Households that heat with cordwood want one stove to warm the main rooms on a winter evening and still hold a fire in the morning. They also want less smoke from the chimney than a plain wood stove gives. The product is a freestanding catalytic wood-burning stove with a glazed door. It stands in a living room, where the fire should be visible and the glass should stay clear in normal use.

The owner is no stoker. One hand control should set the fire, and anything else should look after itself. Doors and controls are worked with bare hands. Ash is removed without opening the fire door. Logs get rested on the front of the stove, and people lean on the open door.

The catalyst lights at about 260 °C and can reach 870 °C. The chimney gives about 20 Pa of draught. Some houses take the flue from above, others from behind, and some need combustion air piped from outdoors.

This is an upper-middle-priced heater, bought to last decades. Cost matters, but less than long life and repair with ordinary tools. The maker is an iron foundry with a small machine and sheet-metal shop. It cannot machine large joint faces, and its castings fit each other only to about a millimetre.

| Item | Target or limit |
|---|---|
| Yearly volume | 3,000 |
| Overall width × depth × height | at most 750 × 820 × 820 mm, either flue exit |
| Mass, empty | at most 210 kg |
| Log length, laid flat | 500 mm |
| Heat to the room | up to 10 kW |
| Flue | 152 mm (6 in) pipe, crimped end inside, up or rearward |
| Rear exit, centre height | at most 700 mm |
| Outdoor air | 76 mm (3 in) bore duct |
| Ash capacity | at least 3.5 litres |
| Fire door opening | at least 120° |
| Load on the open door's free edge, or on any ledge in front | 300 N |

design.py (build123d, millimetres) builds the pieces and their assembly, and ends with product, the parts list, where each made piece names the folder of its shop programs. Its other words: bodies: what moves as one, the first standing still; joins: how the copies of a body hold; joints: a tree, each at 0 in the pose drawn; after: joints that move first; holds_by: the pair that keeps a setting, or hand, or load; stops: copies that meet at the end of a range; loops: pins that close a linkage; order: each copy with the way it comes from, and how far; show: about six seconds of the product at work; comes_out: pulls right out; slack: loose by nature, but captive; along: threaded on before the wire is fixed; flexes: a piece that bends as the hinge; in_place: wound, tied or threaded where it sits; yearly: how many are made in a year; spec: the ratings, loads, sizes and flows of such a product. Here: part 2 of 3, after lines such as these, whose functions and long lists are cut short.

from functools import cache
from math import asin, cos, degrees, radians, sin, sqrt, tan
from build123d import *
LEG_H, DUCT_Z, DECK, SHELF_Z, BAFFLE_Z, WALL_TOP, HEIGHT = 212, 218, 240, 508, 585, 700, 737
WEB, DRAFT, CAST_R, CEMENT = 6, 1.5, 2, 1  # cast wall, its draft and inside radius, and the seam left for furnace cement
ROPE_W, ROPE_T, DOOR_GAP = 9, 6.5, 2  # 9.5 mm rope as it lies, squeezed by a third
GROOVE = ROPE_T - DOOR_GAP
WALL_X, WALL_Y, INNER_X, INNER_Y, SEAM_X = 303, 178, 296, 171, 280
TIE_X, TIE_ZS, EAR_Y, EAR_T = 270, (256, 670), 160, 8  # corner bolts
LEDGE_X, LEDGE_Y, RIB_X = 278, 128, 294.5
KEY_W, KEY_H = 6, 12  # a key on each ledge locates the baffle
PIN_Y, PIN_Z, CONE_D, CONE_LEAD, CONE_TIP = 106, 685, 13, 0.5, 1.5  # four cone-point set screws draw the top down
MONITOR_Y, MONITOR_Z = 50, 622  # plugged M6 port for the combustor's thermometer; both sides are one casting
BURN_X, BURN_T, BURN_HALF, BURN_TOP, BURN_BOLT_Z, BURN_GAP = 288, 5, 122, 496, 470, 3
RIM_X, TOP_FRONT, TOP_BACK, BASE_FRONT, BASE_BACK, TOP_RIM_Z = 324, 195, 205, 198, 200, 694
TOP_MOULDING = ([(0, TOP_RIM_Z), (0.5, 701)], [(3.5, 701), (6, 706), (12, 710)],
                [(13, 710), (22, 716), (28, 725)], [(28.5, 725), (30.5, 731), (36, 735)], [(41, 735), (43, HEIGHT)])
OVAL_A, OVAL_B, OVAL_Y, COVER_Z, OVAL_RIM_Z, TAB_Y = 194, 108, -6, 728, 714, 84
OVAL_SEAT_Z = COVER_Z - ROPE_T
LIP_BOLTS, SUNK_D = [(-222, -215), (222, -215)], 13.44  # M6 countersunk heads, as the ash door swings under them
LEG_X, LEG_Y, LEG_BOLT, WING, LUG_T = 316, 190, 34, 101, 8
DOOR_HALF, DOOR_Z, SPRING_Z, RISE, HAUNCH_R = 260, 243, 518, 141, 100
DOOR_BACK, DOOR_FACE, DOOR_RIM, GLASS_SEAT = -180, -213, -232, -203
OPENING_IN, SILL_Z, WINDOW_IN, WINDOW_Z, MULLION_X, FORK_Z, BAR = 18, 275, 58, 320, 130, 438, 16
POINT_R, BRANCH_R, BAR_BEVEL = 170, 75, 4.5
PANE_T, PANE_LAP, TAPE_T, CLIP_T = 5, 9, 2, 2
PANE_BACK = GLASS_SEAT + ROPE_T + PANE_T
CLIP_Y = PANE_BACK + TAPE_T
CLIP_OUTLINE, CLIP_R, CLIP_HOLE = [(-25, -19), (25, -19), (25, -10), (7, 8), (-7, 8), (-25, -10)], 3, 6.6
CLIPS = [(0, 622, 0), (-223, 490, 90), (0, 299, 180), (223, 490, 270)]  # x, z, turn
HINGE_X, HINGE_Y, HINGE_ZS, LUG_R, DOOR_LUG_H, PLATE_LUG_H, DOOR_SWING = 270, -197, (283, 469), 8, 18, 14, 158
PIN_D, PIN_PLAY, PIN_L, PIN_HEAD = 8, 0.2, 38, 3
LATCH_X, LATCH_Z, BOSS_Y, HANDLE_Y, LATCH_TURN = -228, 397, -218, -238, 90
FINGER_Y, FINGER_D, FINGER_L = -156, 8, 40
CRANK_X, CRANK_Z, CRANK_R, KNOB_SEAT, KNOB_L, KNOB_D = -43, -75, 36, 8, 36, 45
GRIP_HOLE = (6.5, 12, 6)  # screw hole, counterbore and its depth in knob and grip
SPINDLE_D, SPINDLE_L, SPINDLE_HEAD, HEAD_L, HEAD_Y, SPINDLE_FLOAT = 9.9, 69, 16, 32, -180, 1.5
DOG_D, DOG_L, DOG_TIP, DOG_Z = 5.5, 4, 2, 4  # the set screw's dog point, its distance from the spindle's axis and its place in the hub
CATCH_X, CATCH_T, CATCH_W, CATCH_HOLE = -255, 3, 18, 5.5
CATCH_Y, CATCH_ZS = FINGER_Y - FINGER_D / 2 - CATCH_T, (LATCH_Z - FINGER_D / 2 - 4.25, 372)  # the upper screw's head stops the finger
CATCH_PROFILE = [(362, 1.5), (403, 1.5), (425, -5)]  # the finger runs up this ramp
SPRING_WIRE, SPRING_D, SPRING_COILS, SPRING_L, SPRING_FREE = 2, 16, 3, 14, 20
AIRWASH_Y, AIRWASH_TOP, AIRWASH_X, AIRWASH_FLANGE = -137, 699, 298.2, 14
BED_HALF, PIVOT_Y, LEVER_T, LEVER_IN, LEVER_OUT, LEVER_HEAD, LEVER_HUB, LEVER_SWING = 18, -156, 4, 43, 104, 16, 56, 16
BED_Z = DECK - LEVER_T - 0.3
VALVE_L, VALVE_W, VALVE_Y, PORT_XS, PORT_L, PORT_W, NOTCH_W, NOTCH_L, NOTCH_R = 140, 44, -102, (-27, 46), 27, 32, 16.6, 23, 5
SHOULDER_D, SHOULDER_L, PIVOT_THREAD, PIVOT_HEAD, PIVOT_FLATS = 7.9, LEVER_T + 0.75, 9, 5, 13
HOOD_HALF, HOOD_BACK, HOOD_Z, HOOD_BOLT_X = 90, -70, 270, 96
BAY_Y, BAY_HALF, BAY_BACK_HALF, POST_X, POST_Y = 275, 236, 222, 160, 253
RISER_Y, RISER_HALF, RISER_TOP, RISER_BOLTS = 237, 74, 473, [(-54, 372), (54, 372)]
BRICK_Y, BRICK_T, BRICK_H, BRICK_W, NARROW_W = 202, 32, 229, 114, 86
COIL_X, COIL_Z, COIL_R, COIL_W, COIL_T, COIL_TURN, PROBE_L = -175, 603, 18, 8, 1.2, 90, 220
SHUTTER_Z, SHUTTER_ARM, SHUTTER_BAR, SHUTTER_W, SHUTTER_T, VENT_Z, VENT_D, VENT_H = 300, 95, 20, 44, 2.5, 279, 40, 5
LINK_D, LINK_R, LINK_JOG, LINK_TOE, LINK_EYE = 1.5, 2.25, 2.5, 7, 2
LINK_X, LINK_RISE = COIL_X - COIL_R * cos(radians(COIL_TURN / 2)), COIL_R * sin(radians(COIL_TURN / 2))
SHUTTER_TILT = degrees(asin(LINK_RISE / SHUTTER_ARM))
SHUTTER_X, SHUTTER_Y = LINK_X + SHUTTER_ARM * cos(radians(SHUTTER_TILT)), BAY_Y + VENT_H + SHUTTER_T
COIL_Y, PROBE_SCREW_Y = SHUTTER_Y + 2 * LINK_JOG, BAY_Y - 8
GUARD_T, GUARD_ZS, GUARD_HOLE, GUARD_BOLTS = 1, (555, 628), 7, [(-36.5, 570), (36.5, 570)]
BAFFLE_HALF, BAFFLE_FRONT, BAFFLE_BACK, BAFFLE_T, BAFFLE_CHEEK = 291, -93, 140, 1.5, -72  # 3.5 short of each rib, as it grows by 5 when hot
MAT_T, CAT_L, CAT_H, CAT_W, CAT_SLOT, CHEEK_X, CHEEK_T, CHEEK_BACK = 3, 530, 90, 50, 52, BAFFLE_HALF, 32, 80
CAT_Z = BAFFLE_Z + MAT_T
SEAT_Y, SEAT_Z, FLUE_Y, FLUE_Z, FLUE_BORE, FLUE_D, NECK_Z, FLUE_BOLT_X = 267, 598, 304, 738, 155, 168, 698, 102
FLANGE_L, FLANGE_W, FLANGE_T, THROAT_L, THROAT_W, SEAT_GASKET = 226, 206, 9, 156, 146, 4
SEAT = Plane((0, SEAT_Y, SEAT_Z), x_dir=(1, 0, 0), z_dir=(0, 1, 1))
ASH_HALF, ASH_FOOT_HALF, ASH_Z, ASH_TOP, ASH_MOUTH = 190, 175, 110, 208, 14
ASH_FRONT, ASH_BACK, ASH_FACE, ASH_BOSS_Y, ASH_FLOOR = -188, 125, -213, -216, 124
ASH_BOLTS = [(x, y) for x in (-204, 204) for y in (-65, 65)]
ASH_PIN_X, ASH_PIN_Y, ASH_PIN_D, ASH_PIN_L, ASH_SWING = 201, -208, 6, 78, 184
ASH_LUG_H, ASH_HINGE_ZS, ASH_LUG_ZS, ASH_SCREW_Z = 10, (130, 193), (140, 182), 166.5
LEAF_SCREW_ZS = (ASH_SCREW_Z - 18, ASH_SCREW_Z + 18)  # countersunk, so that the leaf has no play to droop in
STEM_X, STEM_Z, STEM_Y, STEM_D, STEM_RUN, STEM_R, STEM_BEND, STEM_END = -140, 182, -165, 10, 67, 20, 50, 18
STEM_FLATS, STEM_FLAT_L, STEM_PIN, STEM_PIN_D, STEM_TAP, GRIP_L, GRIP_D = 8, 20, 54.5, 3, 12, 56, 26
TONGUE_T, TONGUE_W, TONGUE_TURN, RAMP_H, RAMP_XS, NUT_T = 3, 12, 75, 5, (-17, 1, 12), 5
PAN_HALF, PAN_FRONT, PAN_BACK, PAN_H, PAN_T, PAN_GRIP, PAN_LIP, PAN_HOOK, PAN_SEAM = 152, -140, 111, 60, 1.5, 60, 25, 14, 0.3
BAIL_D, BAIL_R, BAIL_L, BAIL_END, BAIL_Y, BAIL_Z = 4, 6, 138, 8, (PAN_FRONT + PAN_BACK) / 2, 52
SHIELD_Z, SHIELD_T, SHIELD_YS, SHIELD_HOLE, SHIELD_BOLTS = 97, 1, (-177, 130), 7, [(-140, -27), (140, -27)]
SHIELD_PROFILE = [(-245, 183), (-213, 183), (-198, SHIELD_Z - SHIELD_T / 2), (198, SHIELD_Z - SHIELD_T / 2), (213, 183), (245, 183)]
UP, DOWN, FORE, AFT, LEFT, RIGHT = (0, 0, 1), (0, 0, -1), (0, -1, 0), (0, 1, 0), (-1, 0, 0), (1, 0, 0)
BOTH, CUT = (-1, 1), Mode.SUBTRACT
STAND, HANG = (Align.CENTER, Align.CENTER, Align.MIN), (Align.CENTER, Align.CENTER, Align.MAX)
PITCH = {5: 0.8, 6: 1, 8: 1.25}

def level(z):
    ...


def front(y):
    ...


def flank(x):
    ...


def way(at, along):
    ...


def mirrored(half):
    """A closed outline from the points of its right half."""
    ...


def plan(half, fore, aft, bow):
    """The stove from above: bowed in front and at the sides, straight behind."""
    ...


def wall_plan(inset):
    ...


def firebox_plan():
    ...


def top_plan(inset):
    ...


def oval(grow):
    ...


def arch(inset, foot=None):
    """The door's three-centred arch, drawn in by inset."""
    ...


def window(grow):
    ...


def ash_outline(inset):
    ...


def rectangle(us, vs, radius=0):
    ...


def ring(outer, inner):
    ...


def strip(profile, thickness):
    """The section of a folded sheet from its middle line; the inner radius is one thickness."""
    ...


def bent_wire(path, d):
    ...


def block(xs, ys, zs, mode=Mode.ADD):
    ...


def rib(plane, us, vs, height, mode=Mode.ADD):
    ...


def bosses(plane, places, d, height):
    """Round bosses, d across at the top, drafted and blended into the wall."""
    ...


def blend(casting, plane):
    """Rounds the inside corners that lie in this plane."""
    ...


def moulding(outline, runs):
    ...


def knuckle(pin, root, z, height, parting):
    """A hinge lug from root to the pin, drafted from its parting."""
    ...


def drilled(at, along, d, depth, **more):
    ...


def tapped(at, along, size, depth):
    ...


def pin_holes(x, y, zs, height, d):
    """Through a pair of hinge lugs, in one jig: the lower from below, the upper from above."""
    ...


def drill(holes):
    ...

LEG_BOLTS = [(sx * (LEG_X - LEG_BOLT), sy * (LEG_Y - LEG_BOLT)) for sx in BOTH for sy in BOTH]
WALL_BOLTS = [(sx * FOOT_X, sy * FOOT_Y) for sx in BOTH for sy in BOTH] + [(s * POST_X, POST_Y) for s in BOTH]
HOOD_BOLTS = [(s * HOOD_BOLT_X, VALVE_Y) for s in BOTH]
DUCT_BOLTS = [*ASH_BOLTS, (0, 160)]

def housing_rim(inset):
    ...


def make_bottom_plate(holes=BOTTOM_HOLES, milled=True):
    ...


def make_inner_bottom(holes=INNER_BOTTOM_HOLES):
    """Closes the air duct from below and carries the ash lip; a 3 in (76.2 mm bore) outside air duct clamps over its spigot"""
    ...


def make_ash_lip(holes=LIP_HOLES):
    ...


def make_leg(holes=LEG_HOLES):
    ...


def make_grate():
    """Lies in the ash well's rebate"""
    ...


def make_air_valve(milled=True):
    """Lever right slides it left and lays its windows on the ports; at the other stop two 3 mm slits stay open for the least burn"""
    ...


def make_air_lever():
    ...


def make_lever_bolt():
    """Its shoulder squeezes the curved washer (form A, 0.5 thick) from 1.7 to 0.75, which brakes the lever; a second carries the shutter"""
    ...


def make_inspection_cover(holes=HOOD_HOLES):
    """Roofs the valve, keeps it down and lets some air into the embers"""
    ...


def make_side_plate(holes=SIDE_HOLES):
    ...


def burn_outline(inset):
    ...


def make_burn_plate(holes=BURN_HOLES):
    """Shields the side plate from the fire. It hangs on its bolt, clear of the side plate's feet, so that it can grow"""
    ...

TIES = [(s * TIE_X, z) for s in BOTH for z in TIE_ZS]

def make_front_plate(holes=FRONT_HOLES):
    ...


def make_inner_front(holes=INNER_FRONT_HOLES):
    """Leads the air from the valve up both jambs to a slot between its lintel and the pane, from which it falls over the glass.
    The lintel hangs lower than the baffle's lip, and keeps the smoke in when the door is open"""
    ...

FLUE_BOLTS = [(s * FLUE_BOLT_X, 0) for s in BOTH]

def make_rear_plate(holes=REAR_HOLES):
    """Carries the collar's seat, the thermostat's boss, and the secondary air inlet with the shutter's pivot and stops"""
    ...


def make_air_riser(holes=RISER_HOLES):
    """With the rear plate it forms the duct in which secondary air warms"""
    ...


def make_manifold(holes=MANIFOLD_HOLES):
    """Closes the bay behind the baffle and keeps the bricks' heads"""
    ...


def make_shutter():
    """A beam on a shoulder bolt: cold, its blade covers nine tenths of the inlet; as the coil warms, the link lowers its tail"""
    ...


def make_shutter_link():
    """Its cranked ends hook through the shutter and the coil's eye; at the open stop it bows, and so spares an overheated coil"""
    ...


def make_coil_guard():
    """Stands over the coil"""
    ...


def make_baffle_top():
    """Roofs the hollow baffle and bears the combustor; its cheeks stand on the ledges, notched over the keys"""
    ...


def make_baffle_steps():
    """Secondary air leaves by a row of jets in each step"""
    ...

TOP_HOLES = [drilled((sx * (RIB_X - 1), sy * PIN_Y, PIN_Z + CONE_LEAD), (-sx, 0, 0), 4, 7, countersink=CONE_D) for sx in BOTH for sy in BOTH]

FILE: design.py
def make_top_plate(holes=TOP_HOLES):
    under = HEIGHT - 7
    with BuildPart() as top:
        moulding(top_plan, TOP_MOULDING)
        extrude(level(TOP_RIM_Z) * wall_plan(-2), WALL_TOP - TOP_RIM_Z, mode=CUT)
        extrude(level(WALL_TOP) * ring(wall_plan(-0.5), wall_plan(ROPE_W - 0.5)), ROPE_T, mode=CUT)
        loft([level(WALL_TOP) * wall_plan(14), level(under) * top_plan(42)], mode=CUT)
        loft([level(under) * oval(9), level(OVAL_RIM_Z) * oval(7)])
        rib(level(under), (-INNER_X, INNER_X), (OVAL_Y - 4, OVAL_Y + 4), OVAL_RIM_Z - under)
        for grow, z in ((18, HEIGHT), (11, HEIGHT - 1.5)):  # two steps lead down to the cover
            loft([level(z) * oval(grow), level(z - 1.5) * oval(grow - 1.5)], mode=CUT)
        loft([level(HEIGHT) * oval(2.5), level(OVAL_SEAT_Z) * oval(1.5)], mode=CUT)
        extrude(level(OVAL_RIM_Z) * oval(-14), OVAL_SEAT_Z - OVAL_RIM_Z, mode=CUT)
        extrude(level(HEIGHT) * rectangle((-152, 152), (128, 132), 1.9), 1, taper=30)  # bead behind the oval
        for sx in BOTH:  # lugs for the set screws
            for sy in BOTH:
                extrude(level(PIN_Z - 9) * rectangle((sx * (RIB_X - 15), sx * (RIB_X - 1)), (sy * PIN_Y - 10, sy * PIN_Y + 10), 3), under - PIN_Z + 9)
        drill(holes)
    return top.part


TABS = [(0, OVAL_Y + s * TAB_Y) for s in BOTH]
COVER_HOLES = [tapped((*p, OVAL_RIM_Z), UP, 6, 11) for p in TABS]


def make_oval_cover(holes=COVER_HOLES):
    with BuildPart() as cover:
        moulding(oval, ([(0, COVER_Z), (-0.2, HEIGHT - 3)], [(-0.2, HEIGHT - 3), (-4, HEIGHT)]))
        loft([level(HEIGHT) * oval(-9), level(HEIGHT - 2.5) * oval(-12)], mode=CUT)
        loft([level(HEIGHT - 2.5) * oval(-15), level(HEIGHT) * oval(-18)])
        rib(level(COVER_Z), (16 - OVAL_A, OVAL_A - 16), (OVAL_Y - 4, OVAL_Y + 4), OVAL_RIM_Z - COVER_Z)
        blend(cover, level(COVER_Z))
        bosses(level(COVER_Z), TABS, 14, OVAL_RIM_Z - COVER_Z)
        drill(holes)
    return cover.part


def bowed_square(corner, middle):
    (x, y), (a, b) = corner, middle
    with BuildLine() as outline:
        for points in (((-x, -y), (0, -b), (x, -y)), ((x, -y), (a, 0), (x, y)), ((x, y), (0, b), (-x, y)), ((-x, y), (-a, 0), (-x, -y))):
            ThreePointArc(*points)
    return Face(outline.wire())


def funnel(inset):
    """From the square throat on the seat up into the round neck, where its corners run out in points."""
    half, wide, r = THROAT_L / 2 + WEB - inset, THROAT_W / 2 + WEB - inset, FLUE_D / 2 - inset
    with BuildPart() as body:
        loft([SEAT.offset(SEAT_GASKET) * bowed_square((half - 2, wide - 4), (half + 2, wide + 4)),
              Pos(0, FLUE_Y, NECK_Z) * bowed_square([(r + 8) / sqrt(2)] * 2, [r + 0.5] * 2),
              Pos(0, FLUE_Y + 3, FLUE_Z - 4) * bowed_square([(r - 3) / sqrt(2)] * 2, [r - 11] * 2)], ruled=True)
        with Locations((0, FLUE_Y, NECK_Z + 1)):
            Cylinder(r, FLUE_Z - NECK_Z - 1, align=STAND)
    return body.part


COLLAR_HOLES = [*[drilled(SEAT.from_local_coords((*p, SEAT_GASKET + FLANGE_T)), -SEAT.z_dir, 6.6, SEAT_GASKET + FLANGE_T + 2) for p in FLUE_BOLTS],
                *[drilled((s * FLUE_D / 2, FLUE_Y, FLUE_Z - 8), (-s, 0, 0), 4.5, 8) for s in BOTH]]
FLANGE_RIM = FLANGE_T - 2


def make_flue_collar(holes=COLLAR_HOLES):
    """Takes the crimped end of a 152 mm (6 in) stove pipe and its two screws."""
    with BuildPart() as collar:
        with BuildSketch(Plane(SEAT.offset(SEAT_GASKET).origin, x_dir=RIGHT, z_dir=-SEAT.y_dir)):
            Polygon(*mirrored([(FLANGE_L / 2, 0), (FLANGE_L / 2, FLANGE_RIM), (1, FLANGE_T)]), align=None)
        extrude(amount=FLANGE_W / 2, both=True)
        # the bolts clamp these pads, which set the rope's squeeze; those at the corners keep the collar from rocking
        bosses(SEAT.offset(SEAT_GASKET), [(x, k * (FLANGE_W / 2 - 13)) for x, _ in FLUE_BOLTS for k in (-1, 0, 1)], 14, -SEAT_GASKET)
        add(funnel(0))
        add(funnel((FLUE_D - FLUE_BORE) / 2), mode=CUT)
        drill(holes)
    return collar.part


# ---- Door

def lights():
    """The five openings that the tracery leaves in the window."""
    with BuildSketch() as bars:
        for radius, start, sweep in ((POINT_R, 0, 85), (-BRANCH_R, 180, -100)):
            with BuildLine():
                CenterArc((MULLION_X - radius, FORK_Z), abs(radius), start, sweep)
            trace(line_width=BAR)
        add(rectangle((MULLION_X - BAR / 2, MULLION_X + BAR / 2), (WINDOW_Z - 20, FORK_Z)))
    with BuildSketch() as panes:
        add(window(0))
        add([bars.sketch, bars.sketch.mirror(Plane.YZ)], mode=CUT)
        fillet([v for v in panes.vertices() if abs(v.Y - FORK_Z) > 1 and (abs(v.X) < MULLION_X + BAR or FORK_Z < v.Y < SPRING_Z + 10)], 1)
    return panes.faces()


HORN_H = FINGER_Y + FINGER_D / 2 - GLASS_SEAT
HORN_X = LATCH_X + FINGER_D / 2 - (FINGER_Y - GLASS_SEAT) * tan(radians(DRAFT))
DOOR_HOLES = [*pin_holes(HINGE_X, HINGE_Y, HINGE_ZS, DOOR_LUG_H, PIN_D),
              drilled((LATCH_X, BOSS_Y, LATCH_Z), AFT, 9.7, HEAD_Y - BOSS_Y + 3, ream=10), *[tapped((x, CLIP_Y, z), FORE, 6, 10) for x, z, _ in CLIPS]]


def make_door(holes=DOOR_HOLES):
    seat = front(GLASS_SEAT)
    with BuildPart() as door:
        loft([front(DOOR_BACK) * arch(0), front(DOOR_RIM) * arch(19, DOOR_Z + 6)])
        extrude(level(DECK) * plan(DOOR_HALF, -DOOR_FACE, 0, DOOR_FACE - DOOR_RIM - 0.5), WALL_TOP - DECK, mode=Mode.INTERSECT)
        loft([front(DOOR_FACE) * arch(29, DOOR_Z + 21), front(DOOR_RIM) * arch(23, DOOR_Z + 15)], mode=CUT)
        loft([front(DOOR_FACE) * window(12), front(DOOR_FACE + 2) * window(9)], mode=CUT)
        loft([front(DOOR_BACK) * arch(19), seat * arch(26)], mode=CUT)
        extrude(front(DOOR_BACK) * ring(arch(6), arch(6 + ROPE_W)), GROOVE, mode=CUT)
        blend(door, front(DOOR_BACK - GROOVE))
        extrude([seat * light for light in lights()], GLASS_SEAT - DOOR_FACE, mode=CUT)
        tracery = door.faces().filter_by(front(DOOR_FACE + 2)).sort_by(lambda f: abs(f.center().Y - DOOR_FACE - 2))[0]
        chamfer([edge for light in tracery.inner_wires() for edge in light.edges()], BAR_BEVEL)
        for z in HINGE_ZS:
            knuckle((HINGE_X, HINGE_Y), (DOOR_HALF - 16, HINGE_Y - 6), z, DOOR_LUG_H, HINGE_Y)
        with BuildSketch(front(DOOR_FACE + 4)):
            with Locations((LATCH_X, LATCH_Z)):
                Circle(18)
        extrude(amount=DOOR_FACE + 4 - BOSS_Y, taper=15)
        bosses(seat, [(LATCH_X, LATCH_Z)], 20, GLASS_SEAT - HEAD_Y + SPINDLE_FLOAT)
        rib(seat, (HORN_X, HORN_X + 11), (LATCH_Z + 20, LATCH_Z + 48), -HORN_H)  # stops the finger upright
        bosses(seat, [(x, z) for x, z, _ in CLIPS], 13, GLASS_SEAT - CLIP_Y)
        drill(holes)
    return door.part


@cache
def make_clip():
    """Holds the pane, and the oval cover from below"""
    with BuildPart() as clip:
        with BuildSketch() as outline:
            Polygon(*CLIP_OUTLINE, align=None)
            fillet(outline.vertices(), CLIP_R)
            Circle(CLIP_HOLE / 2, mode=CUT)
        extrude(amount=CLIP_T)
    return clip.part


def headed_pin(d, length):
    with BuildPart() as pin:
        Cylinder(d / 2, length, align=HANG)
        Cylinder(d / 2 + 2, PIN_HEAD, align=STAND)
    return pin.part


@cache
def make_hinge_pin():
    with BuildPart() as pin:
        add(headed_pin(PIN_D - PIN_PLAY, PIN_L))
        chamfer(pin.edges().sort_by(Axis.Z)[0], 1)
        fillet(pin.edges().sort_by(Axis.Z)[-1], 1.5)
    return pin.part


HANDLE_HOLES = [drilled((0, 0, -18), UP, SPRING_D + 0.5, SPRING_L - 0.15), drilled((0, 0, -18), UP, 9.7, 30.5, ream=10),  # the spring lies in the hub, out of the fire
                tapped((15.5, 0, DOG_Z), LEFT, 8, 15), tapped((CRANK_X, CRANK_Z, KNOB_SEAT), DOWN, 6, 18)]


def make_door_handle(holes=HANDLE_HOLES):
    with BuildPart() as handle:
        with BuildSketch(Plane.XZ):
            with BuildLine():
                Polyline((12, 17), (0, 17), (0, -18), (12.5, -18))
                ThreePointArc((12.5, -18), (15, 0), (12, 17))
            make_face()
        revolve(axis=Axis.Z)
        chamfer(handle.edges().sort_by(Axis.Z)[-1], 1.5)
        with BuildLine() as crank:
            FilletPolyline((0, 0), (CRANK_X, 0), (CRANK_X, CRANK_Z), radius=CRANK_R)
        with BuildSketch(Plane.YZ):
            Ellipse(9, 6)
        sweep(path=crank.wire())
        flute = Pos(0, 0, 7) * crank.wire().trim(0.18, 0.8)
        with BuildSketch(way(flute @ 0, flute % 0)):
            Circle(2.5)
        sweep(path=flute, mode=CUT)
        with BuildSketch():
            with Locations((CRANK_X, CRANK_Z)):
                Circle(12)
        extrude(amount=KNOB_SEAT, both=True, taper=5)
        drill(holes)
    return handle.part

SPINDLE_HOLES = [drilled((SPINDLE_HEAD / 2, 0, FINGER_Y - HEAD_Y), LEFT, FINGER_D, SPINDLE_HEAD + 3),
                 drilled((SPINDLE_D / 2, 0, HANDLE_Y - DOG_Z - HEAD_Y), LEFT, DOG_D + 0.1, SPINDLE_D / 2 - DOG_TIP)]

def make_latch_bolt(holes=SPINDLE_HOLES):
    """The head carries the finger; the set screw's dog point stands in a seat in the shank, and takes both torque and the rope's pull"""
    with BuildPart() as bolt:
        Cylinder(SPINDLE_HEAD / 2, HEAD_L, align=STAND)
        Cylinder(SPINDLE_D / 2, SPINDLE_L, align=HANG)
        chamfer([bolt.edges().sort_by(Axis.Z)[k] for k in (0, -1)], 0.5)
        drill(holes)
    return bolt.part


def make_door_catch():
    """The finger rides up its ramp and draws the door onto its rope"""
    with BuildPart() as catch:
        with BuildSketch(Plane.XZ):
            add(strip(CATCH_PROFILE, CATCH_T))
        extrude(amount=CATCH_W / 2, both=True)
        with Locations([(z, 0, CATCH_T) for z in CATCH_ZS]):
            Hole(CATCH_HOLE / 2)
    return catch.part


def turned_grip(outline, length):
    with BuildPart() as grip:
        revolve(Plane.XZ * Face(outline), Axis.Z)
        with Locations((0, 0, length)):
            CounterBoreHole(GRIP_HOLE[0] / 2, GRIP_HOLE[1] / 2, GRIP_HOLE[2])
    return grip.part


def knob_outline():
    with BuildLine() as outline:
        Polyline((8, KNOB_L), (0, KNOB_L), (0, 0), (12, 0), (12, 10))
        neck = JernArc((12, 10), (0, 1), 5, -90)
        cheek = JernArc(neck @ 1, (1, 0), KNOB_D / 2 - 17, 90)
        TangentArc(cheek @ 1, (8, KNOB_L), tangent=(0, 1))
    return outline.wire()


def make_knob():
    """The hand holds this, as the iron crank runs at 80 to 90 C."""
    return turned_grip(knob_outline(), KNOB_L)


@cache
def make_latch_spring():
    """Takes up a handle's end play and brakes it, with 75 N or more, so that it stays where it is left"""
    with BuildPart() as spring:
        Cylinder(SPRING_D / 2, SPRING_L, align=STAND)
        Cylinder(SPRING_D / 2 - SPRING_WIRE, SPRING_L, align=STAND, mode=CUT)
    return spring.part


# ---- Ash housing and its door

HOUSING_HOLES = [*[drilled((*p, LEG_H), DOWN, 9, 10) for p in ASH_BOLTS], *[tapped((*p, SHIELD_Z), UP, 6, 13) for p in SHIELD_BOLTS],
                 *[tapped((ASH_PIN_X, ASH_FRONT, z), AFT, 6, 13) for z in (ASH_SCREW_Z, *LEAF_SCREW_ZS)]]


def ash_trough(inset):
    foot = ASH_FOOT_HALF - ASH_MOUTH + WEB - inset
    with BuildPart() as trough:
        loft([level(ASH_FLOOR - WEB + inset) * rectangle((-foot, foot), (ASH_FRONT + inset, ASH_BACK - inset - 3)),
              level(LEG_H) * housing_rim(inset)])
        fillet(trough.edges().filter_by(lambda e: e.center().Z < LEG_H - 1 and e.center().Y > ASH_FRONT + 20), 9 - inset)
    return trough.part


def make_ash_housing(holes=HOUSING_HOLES):
    with BuildPart() as housing:
        add(ash_trough(0))
        with BuildSketch(front(ASH_FRONT)):
            add(ash_outline(0))
            Polygon(*mirrored([(ASH_HALF - 3, ASH_TOP - 20), (ASH_HALF + 1, LEG_H)]), align=None)
        extrude(amount=-WEB)
        with BuildSketch(front(ASH_FRONT)):  # pad for the hinge
            Polygon((ASH_FOOT_HALF - 3, ASH_HINGE_ZS[0]), (ASH_PIN_X + 9, ASH_HINGE_ZS[0]), (ASH_PIN_X + 11, LEG_H), (ASH_HALF - 8, LEG_H), align=None)
        extrude(amount=-11)
        for x, y in ASH_BOLTS:
            rib(level(LEG_H), (x * 0.85, x * 1.07), (y - 15, y + 15), -LUG_T)
        add(ash_trough(WEB), mode=CUT)
        extrude(front(ASH_FRONT) * ash_outline(ASH_MOUTH), -WEB, mode=CUT)
        with BuildSketch(level(ASH_TOP - ASH_MOUTH)):  # the ramp on which the tongue draws the door shut
            with Locations((STEM_X, ASH_FRONT + WEB)):
                Polygon((RAMP_XS[0], 0), (RAMP_XS[2], 0), (RAMP_XS[2], RAMP_H), (RAMP_XS[1], RAMP_H), align=None)
        extrude(amount=LEG_H - ASH_TOP + ASH_MOUTH)
        with BuildSketch(level(ASH_FLOOR)):  # a kerb, splayed at the mouth, guides and stops the pan
            add(rectangle((-ASH_FOOT_HALF + 11, ASH_FOOT_HALF - 11), (ASH_FRONT + 12, ASH_BACK - 5)))
            Polygon(*mirrored([(PAN_HALF + 13, ASH_FRONT + WEB), (PAN_HALF + 2.5, ASH_FRONT + 36), (PAN_HALF + 2.5, PAN_BACK)]), align=None, mode=CUT)
        extrude(amount=WEB)
        bosses(level(ASH_FLOOR - WEB), SHIELD_BOLTS, 16, SHIELD_Z - ASH_FLOOR + WEB)
        drill(holes)
    return housing.part


ASH_HINGE_HOLES = [drilled((ASH_PIN_X, ASH_FRONT - WEB, ASH_SCREW_Z), AFT, 6.6, 8),
                   *[drilled((ASH_PIN_X, ASH_FRONT - WEB, z), AFT, 6.6, 8, countersink=SUNK_D) for z in LEAF_SCREW_ZS],
                   *pin_holes(ASH_PIN_X, ASH_PIN_Y, ASH_HINGE_ZS, ASH_LUG_H, ASH_PIN_D + 0.2)]


def make_ash_hinge(holes=ASH_HINGE_HOLES):
    with BuildPart() as hinge:
        extrude(front(ASH_FRONT - WEB) * rectangle((ASH_PIN_X - 9, ASH_PIN_X + 10), (ASH_HINGE_ZS[0] - 1, ASH_HINGE_ZS[1] + ASH_LUG_H + 1), 1), -WEB, taper=2)
        for z in ASH_HINGE_ZS:
            knuckle((ASH_PIN_X, ASH_PIN_Y), (ASH_PIN_X, ASH_FRONT - WEB), z, ASH_LUG_H, ASH_FRONT - WEB)
        drill(holes)
    return hinge.part


ASH_DOOR_HOLES = [drilled((STEM_X, ASH_BOSS_Y, STEM_Z), AFT, STEM_D + 0.2, 24),
                  *pin_holes(ASH_PIN_X, ASH_PIN_Y, ASH_LUG_ZS, ASH_LUG_H, ASH_PIN_D + 0.2)]
TONGUE_Y = ASH_FRONT + WEB + RAMP_H


def make_ash_door(holes=ASH_DOOR_HOLES):
    middle, inside, back = front(ASH_PIN_Y), front(ASH_FACE + WEB), ASH_FRONT - DOOR_GAP
    with BuildPart() as door:
        loft([middle * ash_outline(0), front(ASH_FACE) * ash_outline(4)])
        loft([middle * ash_outline(0), front(back) * ash_outline(0.5)])
        loft([inside * ash_outline(17), front(back) * ash_outline(16)], mode=CUT)
        extrude(front(back) * ring(ash_outline(4), ash_outline(4 + ROPE_W)), GROOVE, mode=CUT)
        blend(door, front(back - GROOVE))
        for z in ASH_LUG_ZS:
            knuckle((ASH_PIN_X, ASH_PIN_Y), (ASH_FOOT_HALF - 3, ASH_PIN_Y), z, ASH_LUG_H, ASH_PIN_Y)
        with BuildSketch(front(ASH_FACE)):
            with Locations((STEM_X, STEM_Z)):
                Circle(16)
        extrude(amount=ASH_FACE - ASH_BOSS_Y, taper=35)
        spring_seat = ASH_FACE + WEB - TONGUE_Y + NUT_T + SPRING_L
        bosses(inside, [(STEM_X, STEM_Z)], 23, spring_seat)
        rib(inside, (STEM_X - 11, STEM_X + 16), (STEM_Z + 1, ASH_TOP - 14), spring_seat + 0.5)  # ties the boss to the rim
        reach = TONGUE_Y + TONGUE_T - ASH_FACE - WEB
        side = TONGUE_W / 2 - (reach - TONGUE_T) * tan(radians(DRAFT))
        for turn, s in ((0, -1), (TONGUE_TURN, 1)):  # the tongue's two stops
            rib(Plane(inside * Pos(STEM_X, STEM_Z) * Rot(0, 0, turn)), (s * side, s * (side + 8.5)), (-32, -11), -reach)
        rib(inside, (STEM_X + 13, STEM_X + 36), (STEM_Z - 1, ASH_TOP - 14), ASH_FACE + WEB - back + 1)  # ties the upper stop to the rim
        drill(holes)
    return door.part


def make_ash_pin():
    return headed_pin(ASH_PIN_D, ASH_PIN_L)


def stem_path():
    with BuildLine(Plane.YZ) as path:
        run = Line((0, 0), (-STEM_RUN, 0))
        bend = JernArc((-STEM_RUN, 0), (-1, 0), STEM_R, STEM_BEND)
        PolarLine(bend @ 1, STEM_END, direction=bend % 1)
    return path.wire()


STEM_HOLES = [drilled((STEM_D / 2, -STEM_PIN, 0), LEFT, STEM_PIN_D, STEM_D + 2), tapped(stem_path() @ 1, -(stem_path() % 1), 6, STEM_TAP)]


def make_ash_stem():
    """Its inner end has two flats for the tongue and an M10 thread; the outer end is tapped M6 for the grip."""
    with BuildPart() as stem:
        with BuildSketch(Plane.XZ):
            Circle(STEM_D / 2)
        sweep(path=stem_path())
        for s in BOTH:
            block((s * STEM_FLATS / 2, s * STEM_D), (-STEM_FLAT_L, 0), (-STEM_D, STEM_D), CUT)
        drill(STEM_HOLES)
    return stem.part


def make_ash_tongue():
    """Keyed on the stem's flats and set between two nuts, it turns up behind the housing's rim"""
    with BuildPart() as tongue:
        with BuildSketch() as outline:
            RectangleRounded(TONGUE_W, 42, 4)
            Circle(10)
        extrude(amount=TONGUE_T)
        with BuildSketch():
            Circle(STEM_D / 2 + 0.1)
            Rectangle(STEM_FLATS + 0.2, 2 * STEM_D, mode=Mode.INTERSECT)
        extrude(amount=TONGUE_T, mode=CUT)
    return tongue.part


def grip_outline():
    r = GRIP_D / 2
    with BuildLine() as outline:
        Polyline((0, 0), (7, 0), (8.5, 1.5), (r, 32), (r, 46), (r - 1, GRIP_L - 1), (r - 2, GRIP_L), (0, GRIP_L), close=True)
    return outline.wire()


def make_ash_grip():
    return turned_grip(grip_outline(), GRIP_L)


PAN_ACROSS = [(s * (PAN_HALF - PAN_T / 2), z) for s, z in ((-1, PAN_H), (-1, PAN_T / 2), (1, PAN_T / 2), (1, PAN_H))]
PAN_ALONG = [(PAN_FRONT - PAN_LIP, PAN_H - PAN_HOOK), (PAN_FRONT - PAN_LIP, PAN_H - PAN_T / 2), (PAN_FRONT + PAN_T / 2, PAN_H - PAN_T / 2),
             (PAN_FRONT + PAN_T / 2, PAN_T / 2), (PAN_BACK - PAN_T / 2, PAN_T / 2), (PAN_BACK - PAN_T / 2, PAN_H)]
PAN_SIDE = (PAN_FRONT + PAN_T + PAN_SEAM, PAN_BACK - PAN_T - PAN_SEAM)


def make_ash_pan():
    """Holds 4.4 litres; the fingers draw it out from under its hooked lip"""
    t = PAN_T
    with BuildPart() as pan:
        extrude(front(PAN_FRONT + 2 * t) * strip(PAN_ACROSS, t), PAN_BACK - PAN_FRONT - 4 * t, dir=AFT)
        extrude(Plane.YZ * strip(PAN_ALONG, t), PAN_HALF - 2 * t, both=True)
        for s in BOTH:  # above the bends the ends lap the sides' edges; the lip stays only in the middle
            block((s * (PAN_HALF - t), s * PAN_HALF), PAN_SIDE, (3 * t, PAN_H))
            for y in (PAN_FRONT, PAN_BACK - t):
                block((s * PAN_GRIP, s * PAN_HALF), (y, y + t), (3 * t, PAN_H))
            block((s * PAN_GRIP, s * PAN_HALF), (PAN_FRONT - PAN_LIP - t, PAN_FRONT + t), (PAN_H - 3 * t, PAN_H), CUT)
            block((s * PAN_GRIP, s * PAN_HALF), (PAN_FRONT - PAN_LIP - t, PAN_FRONT - t), (0, PAN_H), CUT)
        with Locations(flank(PAN_HALF) * Pos(BAIL_Y, BAIL_Z)):
            Hole(BAIL_D / 2 + 0.5)
    return pan.part


def bail_path():
    x = PAN_HALF + BAIL_R
    with BuildLine() as path:
        FilletPolyline(*mirrored([(PAN_HALF - BAIL_END, 0), (x, 0), (x, -BAIL_L)]), radius=BAIL_R)
    return path.wire()


def make_pan_bail():
    """Sprung into the pan's sides; it lies on the lip, and is lifted to carry the pan"""
    return bent_wire(bail_path(), BAIL_D)


def make_heat_shield():
    with BuildPart() as shield:
        with BuildSketch(front(SHIELD_YS[0])):
            add(strip(SHIELD_PROFILE, SHIELD_T))
        extrude(amount=SHIELD_YS[0] - SHIELD_YS[1])
        with Locations([(*p, SHIELD_Z) for p in SHIELD_BOLTS]):
            Hole(SHIELD_HOLE / 2)
    return shield.part


# ---- Bought parts

def slab(outline, thickness):
    with BuildPart() as part:
        extrude(outline, thickness)
    return part.part


@cache
def screw(d, length, head, point=0.6):
    """Head: "hex" ISO 4017, "cap" ISO 4762, "button" ISO 7380, "sunk" ISO 10642, "set" ISO 4026."""
    with BuildPart() as part:
        Cylinder(d / 2, length, align=HANG)
        chamfer(part.edges().sort_by(Axis.Z)[0], point)
        top = {"hex": {6: 4, 8: 5.3}.get(d), "cap": d, "button": 3.3, "sunk": 0, "set": 0}[head]
        if head == "sunk":
            Cone(d / 2, SUNK_D / 2, (SUNK_D - d) / 2, align=HANG)
        if head == "hex":
            with BuildSketch():
                RegularPolygon({6: 5, 8: 6.5}[d], 6, major_radius=False)
            extrude(amount=top)
        else:
            if top:
                Cylinder({"cap": 0.75 * d + 0.5, "button": 5.25}[head], top, align=STAND)
                fillet(part.edges().sort_by(Axis.Z)[-1], 2.7 if head == "button" else 0.5)
            with BuildSketch(level(top)):
                RegularPolygon({"cap": d - 1, "button": 4, "sunk": 4, "set": d / 2}[head] / 2, 6, major_radius=False)
            extrude(amount=-2.5, mode=CUT)
    return part.part


def dog_screw(d, length):
    with BuildPart() as part:
        add(screw(d, length - DOG_L, "set"))
        with Locations((0, 0, -length)):
            Cylinder(DOG_D / 2, DOG_L, align=STAND)
    return part.part


@cache
def washer(bore, outside, thickness):
    with BuildPart() as part:
        Cylinder(outside / 2, thickness, align=STAND)
        Hole(bore / 2)
    return part.part


def nut(d, flats, thickness):
    with BuildPart() as part:
        with BuildSketch():
            RegularPolygon(flats / 2, 6, major_radius=False)
            Circle(d / 2, mode=CUT)
        extrude(amount=thickness)
    return part.part


def dowel(d, length):
    """A grooved pin, drawn without the three ridges that bite in its drilled hole"""
    with BuildPart() as part:
        Cylinder(d / 2, length, align=STAND)
        chamfer(part.edges().filter_by(GeomType.CIRCLE), d / 10)
    return part.part


def combustor():
    """Three panels of coated foil in a frame"""
    with BuildPart() as part:
        with BuildSketch(Plane.XZ):
            Rectangle(CAT_L, CAT_H)
            with Locations([(k * (CAT_L / 3 - 2), 0) for k in (-1, 0, 1)]), GridLocations(0, 7, 1, 12):
                Rectangle(CAT_L / 3 - 8, 6, mode=CUT)
        extrude(amount=CAT_W / 2, both=True)
    return part.part


def coil_probe():
    """Its stem reaches into the smoke behind the combustor, and leads the heat out to the coil"""
    neck = COIL_Y + COIL_W - BAY_Y
    with BuildPart() as probe:
        Cylinder(3, PROBE_L, align=STAND)
        Cylinder(4, neck, align=HANG)
        with Locations((0, 0, -neck)):
            Cylinder(6, 2, align=HANG)
    return probe.part


def bimetal_coil():
    """Its inner end is fast on the probe; 226 mm of strip turn the eye 0.3 degrees a kelvin, from 20 to 320 C between the stops"""
    with BuildPart() as coil:
        with BuildSketch(level(BAY_Y - COIL_Y)):
            with BuildLine():
                for k in range(6):
                    CenterArc((0, -1 + k % 2 * 2), COIL_R - 1 - 2 * k, 270 + k % 2 * 180, 180)
            trace(line_width=COIL_T)
            Circle(6)
            Circle(4, mode=CUT)
            with Locations((0, -COIL_R)):
                Circle(LINK_EYE / 2 + COIL_T)
                Circle(LINK_EYE / 2, mode=CUT)
        extrude(amount=-COIL_W)
    return coil.part


def door_rope(outline):
    """As it lies squeezed in its groove."""
    with BuildPart() as rope:
        extrude(outline, ROPE_T)
        fillet(rope.edges().group_by(Axis.Z)[-1], CAST_R)
    return rope.part


def glass_rope():
    """Lies squeezed between pane and door; where it bulges round the pane's edge it is drawn square"""
    with BuildPart() as rope:
        extrude(ring(window(PANE_LAP + 2.5), window(0.5)), ROPE_T + PANE_T)
        extrude(window(PANE_LAP), PANE_T, mode=CUT)
    return rope.part


def refractory_side():
    with BuildPart() as panel:
        block((CHEEK_X - CHEEK_T, CHEEK_X), (-CHEEK_BACK, CHEEK_BACK), (0, CAT_H))
        block((0, CAT_L / 2 + MAT_T), (-CAT_SLOT / 2, CAT_SLOT / 2), (0, CAT_H), CUT)
        with Locations(flank(CHEEK_X) * Pos(MONITOR_Y, MONITOR_Z - CAT_Z)):
            Hole(4)
    return panel.part


def refractory_top():
    with BuildPart() as panel:
        with BuildSketch(level(CAT_Z + CAT_H)):
            Polygon(*mirrored([(TIE_X + 6, AIRWASH_Y + WEB + 1), (TIE_X + 6, 13 - PIN_Y), (CHEEK_X, 13 - PIN_Y), (CHEEK_X, CHEEK_BACK)]), align=None)
        extrude(amount=WALL_TOP - CAT_Z - CAT_H)
    return panel.part


def side_blanket():
    with BuildPart() as blanket:
        with BuildSketch(flank(BURN_X)):
            add(burn_outline(WEB))
            with Locations((0, BURN_BOLT_Z)):
                Circle(13, mode=CUT)
        extrude(amount=20)
        extrude(level(DECK) * firebox_plan(), BURN_TOP - DECK, mode=Mode.INTERSECT)
    return blanket.part


def corner_blanket():
    """Packed behind the side plate's rib, it keeps smoke from passing beside baffle and combustor."""
    with BuildPart() as blanket:
        block((CHEEK_X, RIM_X), (KEY_W / 2, KEY_W / 2 + 35), (SHELF_Z, WALL_TOP))
        extrude(level(SHELF_Z) * firebox_plan(), WALL_TOP - SHELF_Z, mode=Mode.INTERSECT)
    return blanket.part


def screws(part, along, places):
    return [way(place, -Vector(along)) * part for place in places]


if __name__ == "__main__":
    sides = [Rot(0, 0, turn) for turn in (0, 180)]
    corners = [Pos(sx * LEG_X, sy * LEG_Y) * Rot(0, 0, turn) for sx, sy, turn in ((-1, -1, 0), (1, -1, 90), (1, 1, 180), (-1, 1, 270))]
    clips = [front(CLIP_Y + CLIP_T) * Pos(x, z) * Rot(0, 0, turn) for x, z, turn in CLIPS]
    tabs = [Pos(*p, OVAL_RIM_Z - CLIP_T) * Rot(0, 0, turn) for p, turn in zip(TABS, (0, 180))]
    handle, stem = front(HANDLE_Y) * Pos(LATCH_X, LATCH_Z), Pos(STEM_X, STEM_Y, STEM_Z)
    grip = stem * way(stem_path() @ 1, stem_path() % 1)
    coil = front(BAY_Y) * Pos(COIL_X, COIL_Z) * Rot(0, 0, -90 - COIL_TURN / 2)
    bail = Pos(0, BAIL_Y, ASH_FLOOR + BAIL_Z) * Rot(-degrees(asin((PAN_H + BAIL_D / 2 - BAIL_Z) / BAIL_L)), 0, 0)
    leg, side_plate, burn_plate, blanket, cheek = make_leg(), make_side_plate(), make_burn_plate(), side_blanket(), refractory_side()
    brick = slab(rectangle((0, BRICK_W), (0, BRICK_T)), BRICK_H)
    brick_x = -(3 * BRICK_W + NARROW_W) / 2
    tape, pad = slab(rectangle((-24, 24), (-19, -11)), TAPE_T), slab(rectangle((0, MAT_T), (-CAT_SLOT / 2, CAT_SLOT / 2)), CAT_H)
    flange_z = SEAT_GASKET + FLANGE_T - (FLANGE_T - FLANGE_RIM) * (FLUE_BOLT_X - 7) / (FLANGE_L / 2)
    cone_x = RIB_X - 1 - CONE_D / 2 + CONE_LEAD + CONE_TIP / 2
    assembly = Compound(children=[
        make_bottom_plate(),  # Bottom plate-1
        make_inner_bottom(),  # Inner bottom-1

        make_ash_lip(),  # Ash lip-1
        *[place * leg for place in corners],  # Leg
        make_grate(),  # Grate-1
        Pos(0, VALVE_Y, BED_Z) * make_air_valve(),  # Air valve-1
        Pos(0, PIVOT_Y, BED_Z) * make_air_lever(),  # Air lever-1
        Pos(0, PIVOT_Y, BED_Z + LEVER_T) * washer(8.4, 16, 0.5),  # Wave washer-1
        *[place * make_lever_bolt() for place in (Pos(0, PIVOT_Y, BED_Z), way((SHUTTER_X, BAY_Y + VENT_H, SHUTTER_Z), AFT))],  # Lever bolt
        make_inspection_cover(),  # Inspection cover-1
        *[place * side_plate for place in sides],  # Side plate
        *[place * burn_plate for place in sides],  # Burn plate
        *[place * blanket for place in sides],  # Blanket
        make_front_plate(),  # Front plate-1
        make_inner_front(),  # Inner front-1
        make_rear_plate(),  # Rear plate-1
        make_air_riser(),  # Air riser-1
        make_manifold(),  # Manifold-1
        way((SHUTTER_X, BAY_Y + VENT_H + SHOULDER_L, SHUTTER_Z), FORE) * washer(8.4, 16, 1.6),  # Shutter washer-1
        front(SHUTTER_Y) * Pos(SHUTTER_X, SHUTTER_Z) * Rot(0, 0, -SHUTTER_TILT) * make_shutter(),  # Shutter-1
        Pos(LINK_X, SHUTTER_Y + LINK_JOG, SHUTTER_Z + LINK_RISE) * make_shutter_link(),  # Shutter link-1
        coil * coil_probe(),  # Coil probe-1
        coil * bimetal_coil(),  # Bimetal coil-1
        Plane((COIL_X, BAY_Y + GUARD_T / 2, GUARD_ZS[0]), x_dir=RIGHT, z_dir=AFT) * make_coil_guard(),  # Coil guard-1
        Pos(COIL_X, PROBE_SCREW_Y, COIL_Z + 13) * screw(6, 10, "set"),  # Probe screw-1
        *[Pos(brick_x + k * BRICK_W, BRICK_Y, DECK) * brick for k in range(3)],  # Firebrick
        Pos(brick_x + 3 * BRICK_W, BRICK_Y, DECK) * slab(rectangle((0, NARROW_W), (0, BRICK_T)), BRICK_H),  # Narrow firebrick-1
        Pos(0, 0, BAFFLE_Z) * make_baffle_top(),  # Baffle top-1
        Pos(0, 0, SHELF_Z + BAFFLE_T / 2) * make_baffle_steps(),  # Baffle steps-1
        Pos(0, 0, BAFFLE_Z) * slab(rectangle((-CHEEK_X, CHEEK_X), (-CHEEK_BACK, CHEEK_BACK)), MAT_T),  # Baffle mat-1
        Pos(0, 0, CAT_Z + CAT_H / 2) * combustor(),  # Combustor-1
        *[place * Pos(CAT_L / 2, 0, CAT_Z) * pad for place in sides],  # Expansion gasket
        *[place * Pos(0, 0, CAT_Z) * cheek for place in sides],  # Side refractory
        refractory_top(),  # Top refractory-1
        *[Pos(0, 0, z) * Rot(0, turn, 0) * corner_blanket() for z, turn in ((0, 0), (SHELF_Z + WALL_TOP, 180))],  # Corner blanket
        Pos(0, OVAL_Y, WALL_TOP) * slab(rectangle((-292, 292), (-20, 20)), OVAL_RIM_Z - WALL_TOP),  # Insulation strip-1
        make_top_plate(),  # Top plate-1
        Pos(0, 0, WALL_TOP) * slab(ring(wall_plan(-0.5), wall_plan(ROPE_W - 0.5)), ROPE_T),  # Top rope-1
        make_oval_cover(),  # Oval cover-1
        Pos(0, 0, OVAL_SEAT_Z) * slab(ring(oval(-1), oval(-1 - ROPE_W)), ROPE_T),  # Cover rope-1
        make_flue_collar(),  # Flue collar-1
        SEAT * slab(ring(rectangle((-90, 90), (-88, 88), 15), rectangle((-82, 82), (-80, 80), 7)), SEAT_GASKET),  # Collar rope-1
        make_door(),  # Door-1
        front(-WALL_Y) * door_rope(ring(arch(6), arch(6 + ROPE_W))),  # Door rope-1
        front(PANE_BACK) * glass_rope(),  # Glass rope-1
        front(PANE_BACK) * slab(window(PANE_LAP), PANE_T),  # Pane-1
        *[place * Pos(0, 0, CLIP_T) * tape for place in clips],  # Clip tape
        *[place * make_clip() for place in clips + tabs],  # Clip
        *[Pos(HINGE_X, HINGE_Y, z + DOOR_LUG_H) * make_hinge_pin() for z in HINGE_ZS],  # Hinge pin
        handle * make_door_handle(),  # Door handle-1
        handle * Pos(CRANK_X, CRANK_Z, KNOB_SEAT) * make_knob(),  # Knob-1
        Plane((LATCH_X, HEAD_Y, LATCH_Z), x_dir=RIGHT, z_dir=AFT) * make_latch_bolt(),  # Latch bolt-1
        way((LATCH_X + SPINDLE_HEAD / 2, FINGER_Y, LATCH_Z), LEFT) * dowel(FINGER_D, FINGER_L),  # Latch finger-1
        Plane((CATCH_X, CATCH_Y, 0), x_dir=UP, z_dir=AFT) * make_door_catch(),  # Door catch-1
        *[way(p, FORE) * make_latch_spring() for p in ((LATCH_X, BOSS_Y - 2, LATCH_Z), (STEM_X, TONGUE_Y - NUT_T, STEM_Z))],  # Latch spring
        *[way(p, FORE) * washer(10.5, 20, 2) for p in ((LATCH_X, BOSS_Y, LATCH_Z), (STEM_X, ASH_BOSS_Y, STEM_Z))],  # Handle washer
        make_ash_housing(),  # Ash housing-1
        make_ash_hinge(),  # Ash hinge-1
        make_ash_door(),  # Ash door-1
        front(ASH_FRONT) * door_rope(ring(ash_outline(4), ash_outline(4 + ROPE_W))),  # Ash rope-1
        Pos(ASH_PIN_X, ASH_PIN_Y, ASH_HINGE_ZS[1] + ASH_LUG_H) * make_ash_pin(),  # Ash pin-1
        stem * make_ash_stem(),  # Ash stem-1
        stem * way((8, -STEM_PIN, 0), LEFT) * dowel(STEM_PIN_D, 16),  # Stem pin-1
        front(TONGUE_Y + TONGUE_T) * Pos(STEM_X, STEM_Z) * make_ash_tongue(),  # Ash tongue-1
        *[way((STEM_X, y, STEM_Z), AFT) * nut(STEM_D, 16, NUT_T) for y in (TONGUE_Y - NUT_T, TONGUE_Y + TONGUE_T)],  # Tongue nut
        grip * make_ash_grip(),  # Ash grip-1
        Pos(0, 0, ASH_FLOOR) * make_ash_pan(),  # Ash pan-1
        bail * make_pan_bail(),  # Pan bail-1
        make_heat_shield(),  # Heat shield-1
        *screws(screw(8, 20, "hex"), UP, [(*p, LEG_H - LUG_T) for p in LEG_BOLTS]),  # Leg bolt
        *screws(screw(8, 20, "hex"), UP, [(*p, DECK - WEB) for p in WALL_BOLTS]),  # Wall bolt
        *screws(screw(8, 25, "hex"), UP, [(*p, LEG_H - LUG_T) for p in ASH_BOLTS]),  # Housing bolt
        *screws(screw(8, 16, "hex"), UP, [(*DUCT_BOLTS[-1], LEG_H)]),  # Duct bolt
        *screws(screw(6, 16, "sunk"), UP, [(*p, LEG_H) for p in LIP_BOLTS]),  # Lip screw
        *screws(screw(6, 40, "hex"), DOWN, [(*p, HOOD_Z) for p in HOOD_BOLTS]),  # Cover bolt
        *screws(screw(6, 40, "hex"), FORE, [(x, AIRWASH_Y + WEB + 1.6, z) for x, z in TIES]),  # Front bolt
        *[way((x, AIRWASH_Y + WEB, z), AFT) * washer(6.4, 12, 1.6) for x, z in TIES],  # Front washer
        *screws(screw(6, 16, "hex"), AFT, [(x, EAR_Y - EAR_T, z) for x, z in TIES]),  # Rear bolt
        *screws(screw(6, 16, "hex"), FORE, [(x, BAY_Y, z) for x, z in RISER_BOLTS]),  # Riser bolt
        *screws(screw(6, 12, "hex"), FORE, [(COIL_X + x, BAY_Y + GUARD_T, z) for x, z in GUARD_BOLTS]),  # Guard bolt
        *screws(screw(6, 16, "hex"), DOWN, [(s * POST_X, POST_Y, SHELF_Z) for s in BOTH]),  # Manifold bolt
        *[place * way((BURN_X - BURN_T, 0, BURN_BOLT_Z), LEFT) * screw(6, 16, "hex") for place in sides],  # Burn plate bolt
        *[SEAT * Pos(*p, flange_z) * screw(6, 25, "hex") for p in FLUE_BOLTS],  # Collar bolt
        *[place * way((cone_x + 20, s * PIN_Y, PIN_Z), RIGHT) * screw(6, 20, "set", 3 - CONE_TIP / 2) for place in sides for s in BOTH],  # Top screw
        *[place * way((WALL_X + 5, MONITOR_Y, MONITOR_Z), RIGHT) * screw(6, 12, "set") for place in sides],  # Port plug
        *[place * Rot(180, 0, 0) * screw(6, 10, "button") for place in clips + tabs],  # Clip screw
        *screws(screw(5, 10, "cap"), FORE, [(CATCH_X, CATCH_Y + CATCH_T, z) for z in CATCH_ZS]),  # Catch screw
        handle * way((DOG_TIP + 12, 0, DOG_Z), RIGHT) * dog_screw(8, 12),  # Handle screw-1
        handle * Pos(CRANK_X, CRANK_Z, KNOB_SEAT + KNOB_L - GRIP_HOLE[2]) * screw(6, 40, "button"),  # Knob screw-1
        grip * Pos(0, 0, GRIP_L - GRIP_HOLE[2]) * screw(6, 60, "cap"),  # Grip screw-1
        *screws(screw(6, 16, "button"), AFT, [(ASH_PIN_X, ASH_FRONT - WEB, ASH_SCREW_Z)]),  # Hinge screw
        *screws(screw(6, 16, "sunk"), AFT, [(ASH_PIN_X, ASH_FRONT - WEB, z) for z in LEAF_SCREW_ZS]),  # Leaf screw
        *screws(screw(6, 12, "hex"), UP, [(*p, SHIELD_Z - SHIELD_T) for p in SHIELD_BOLTS]),  # Shield bolt
    ])


def made(name, material, finish, **more):
    return {name: {"folder": name.lower().replace(" ", "_"), "material": material, "finish": finish, **more}}


def copies(name, *numbers):
    return [f"{name}-{n}" for n in numbers or (1,)]


def put(names, side, travel=60):
    return {"put": names if isinstance(names, list) else [names], "from": list(side), "travel": travel}


def fibre(name, material="glass-fibre felt"):
    return {"bought": name, "material": material, "finish": "light grey felt"}


def set_screw(name, d, length):
    return {"bought": name, "material": "alloy steel", "finish": BLACK, "threads": [{"male": True, "d": d, "pitch": PITCH[d], "from": [0, 0, 0], "to": [0, 0, -length]}]}


PAINT, BLACK, WOOL = "dark grey paint", "blackened steel", "ceramic-fibre felt"
PAINTED = ("Bottom plate", "Inner bottom", "Ash lip", "Leg", "Side plate", "Front plate", "Rear plate", "Top plate", "Oval cover", "Flue collar",
           "Door", "Door handle", "Ash housing", "Ash hinge", "Ash door")
BARE = ("Grate", "Air valve", "Inspection cover", "Burn plate", "Inner front", "Air riser", "Manifold")
STANDARD = {"Leg bolt": "ISO4017 M8x20", "Wall bolt": "ISO4017 M8x20", "Housing bolt": "ISO4017 M8x25", "Duct bolt": "ISO4017 M8x16",
            "Lip screw": "ISO10642 M6x16", "Cover bolt": "ISO4017 M6x40", "Front bolt": "ISO4017 M6x40", "Front washer": "ISO7089 M6",
            "Rear bolt": "ISO4017 M6x16", "Riser bolt": "ISO4017 M6x16", "Manifold bolt": "ISO4017 M6x16", "Burn plate bolt": "ISO4017 M6x16",
            "Collar bolt": "ISO4017 M6x25", "Port plug": "ISO4026 M6x12", "Clip screw": "ISO7380 M6x10", "Catch screw": "ISO4762 M5x10",
            "Probe screw": "ISO4026 M6x10", "Knob screw": "ISO7380 M6x40", "Grip screw": "ISO4762 M6x60", "Hinge screw": "ISO7380 M6x16",
            "Shield bolt": "ISO4017 M6x12", "Guard bolt": "ISO4017 M6x12", "Leaf screw": "ISO10642 M6x16", "Handle washer": "ISO7089 M10",
            "Tongue nut": "ISO4035 M10", "Shutter washer": "ISO7089 M8", "Wave washer": "DIN137 M8"}  # form A; the thicker form B would lock the lever
THERMOSTAT = {"bought": "bimetal thermostat coil on a probe 6 x 220", "material": "stainless steel", "finish": "stainless steel"}
FOUR, STEM_AXIS = (1, 2, 3, 4), (0, -cos(radians(STEM_BEND)), -sin(radians(STEM_BEND)))

product = {
    "name": "Catalytic wood-burning stove",
    "yearly": 3000,
    "pieces": {
        **{k: v for name in PAINTED for k, v in made(name, "cast iron", PAINT).items()},
        **{k: v for name in BARE for k, v in made(name, "cast iron", "cast iron").items()},
        **{k: v for name in ("Baffle top", "Baffle steps", "Shutter", "Clip", "Air lever") for k, v in made(name, "stainless steel 304", "stainless steel").items()},
        **{k: v for name in ("Ash pan", "Heat shield", "Coil guard") for k, v in made(name, "steel DC01", PAINT).items()},
        **{k: v for name in ("Door catch", "Ash tongue", "Ash pin") for k, v in made(name, "structural steel S355", BLACK).items()},
        **made("Ash stem", "structural steel S355", "nickel", threads=[{"male": True, "d": STEM_D, "pitch": 1.5, "from": [0, 0, 0], "to": [0, -STEM_FLAT_L, 0]}]),
        **made("Pan bail", "stainless steel 304", "stainless steel", flexible=True),
        **made("Shutter link", "stainless steel 304", "stainless steel", flexible=True, set=True),
        **made("Hinge pin", "cold-heading steel C10C", BLACK),
        **made("Latch bolt", "free-cutting steel 11SMnPb30", BLACK),
        **made("Lever bolt", "free-cutting steel 11SMnPb30", BLACK, threads=[{"male": True, "d": 6, "pitch": 1, "from": [0, 0, -2], "to": [0, 0, -PIVOT_THREAD]}]),
        **made("Latch spring", "stainless steel 304", "stainless steel"),
        **made("Knob", "beech", "beech"),
        **made("Ash grip", "beech", "beech"),
        **{name: {"bought": size, "finish": BLACK} for name, size in STANDARD.items()},  # no zinc near the fire
        "Top screw": set_screw("cone-point set screw ISO 4027, M6 x 20", 6, 17.5),
        "Handle screw": set_screw("dog-point set screw ISO 4028, M8 x 12", 8, 12 - DOG_L),
        "Latch finger": {"bought": "grooved pin ISO 8745, 8 x 40", "material": "steel C45", "finish": BLACK},
        "Stem pin": {"bought": "grooved pin ISO 8742, 3 x 16", "material": "steel C45", "finish": BLACK},
        "Pane": {"bought": "glass-ceramic stove pane 5 mm, cut to shape", "material": "glass", "finish": "clear"},
        "Firebrick": {"bought": "firebrick 229 x 114 x 32", "material": "fireclay ceramic", "finish": "#d8c08c ceramic", "grams": 1700},
        "Narrow firebrick": {"bought": "firebrick 229 x 86 x 32", "material": "fireclay ceramic", "finish": "#d8c08c ceramic", "grams": 1280},
        "Combustor": {"bought": "steel-foil catalytic combustor 530 x 90 x 50", "material": "stainless steel", "finish": "stainless steel", "grams": 2200},

        "Side refractory": {"bought": "vermiculite side panel 160 x 90 x 32", "material": "vermiculite ceramic", "finish": "#e4dcc8 ceramic", "grams": 260},
        "Top refractory": {"bought": "vermiculite board 582 x 210 x 22", "material": "vermiculite ceramic", "finish": "#e4dcc8 ceramic", "grams": 1600},
        "Bimetal coil": THERMOSTAT,
        "Coil probe": THERMOSTAT,
        **{name: fibre("glass-fibre stove rope 9.5 mm") for name in ("Top rope", "Cover rope", "Door rope", "Glass rope", "Ash rope")},
        "Collar rope": fibre("glass-fibre stove rope 6.35 mm"),
        "Clip tape": fibre("self-adhesive glass-fibre tape 8 x 3"),
        "Corner blanket": fibre("insulating blanket strip 35 x 19, 192 long, for 1260 C", WOOL),
        "Blanket": fibre("insulating blanket 19 mm, for 1260 C", WOOL),
        "Insulation strip": fibre("insulating blanket strip 40 x 19, for 1260 C", WOOL),
        "Baffle mat": fibre("fibre gasket mat 3 mm, for 1260 C", WOOL),
        "Expansion gasket": fibre("intumescent catalyst mat 3 mm, for 1000 C", WOOL),
    },
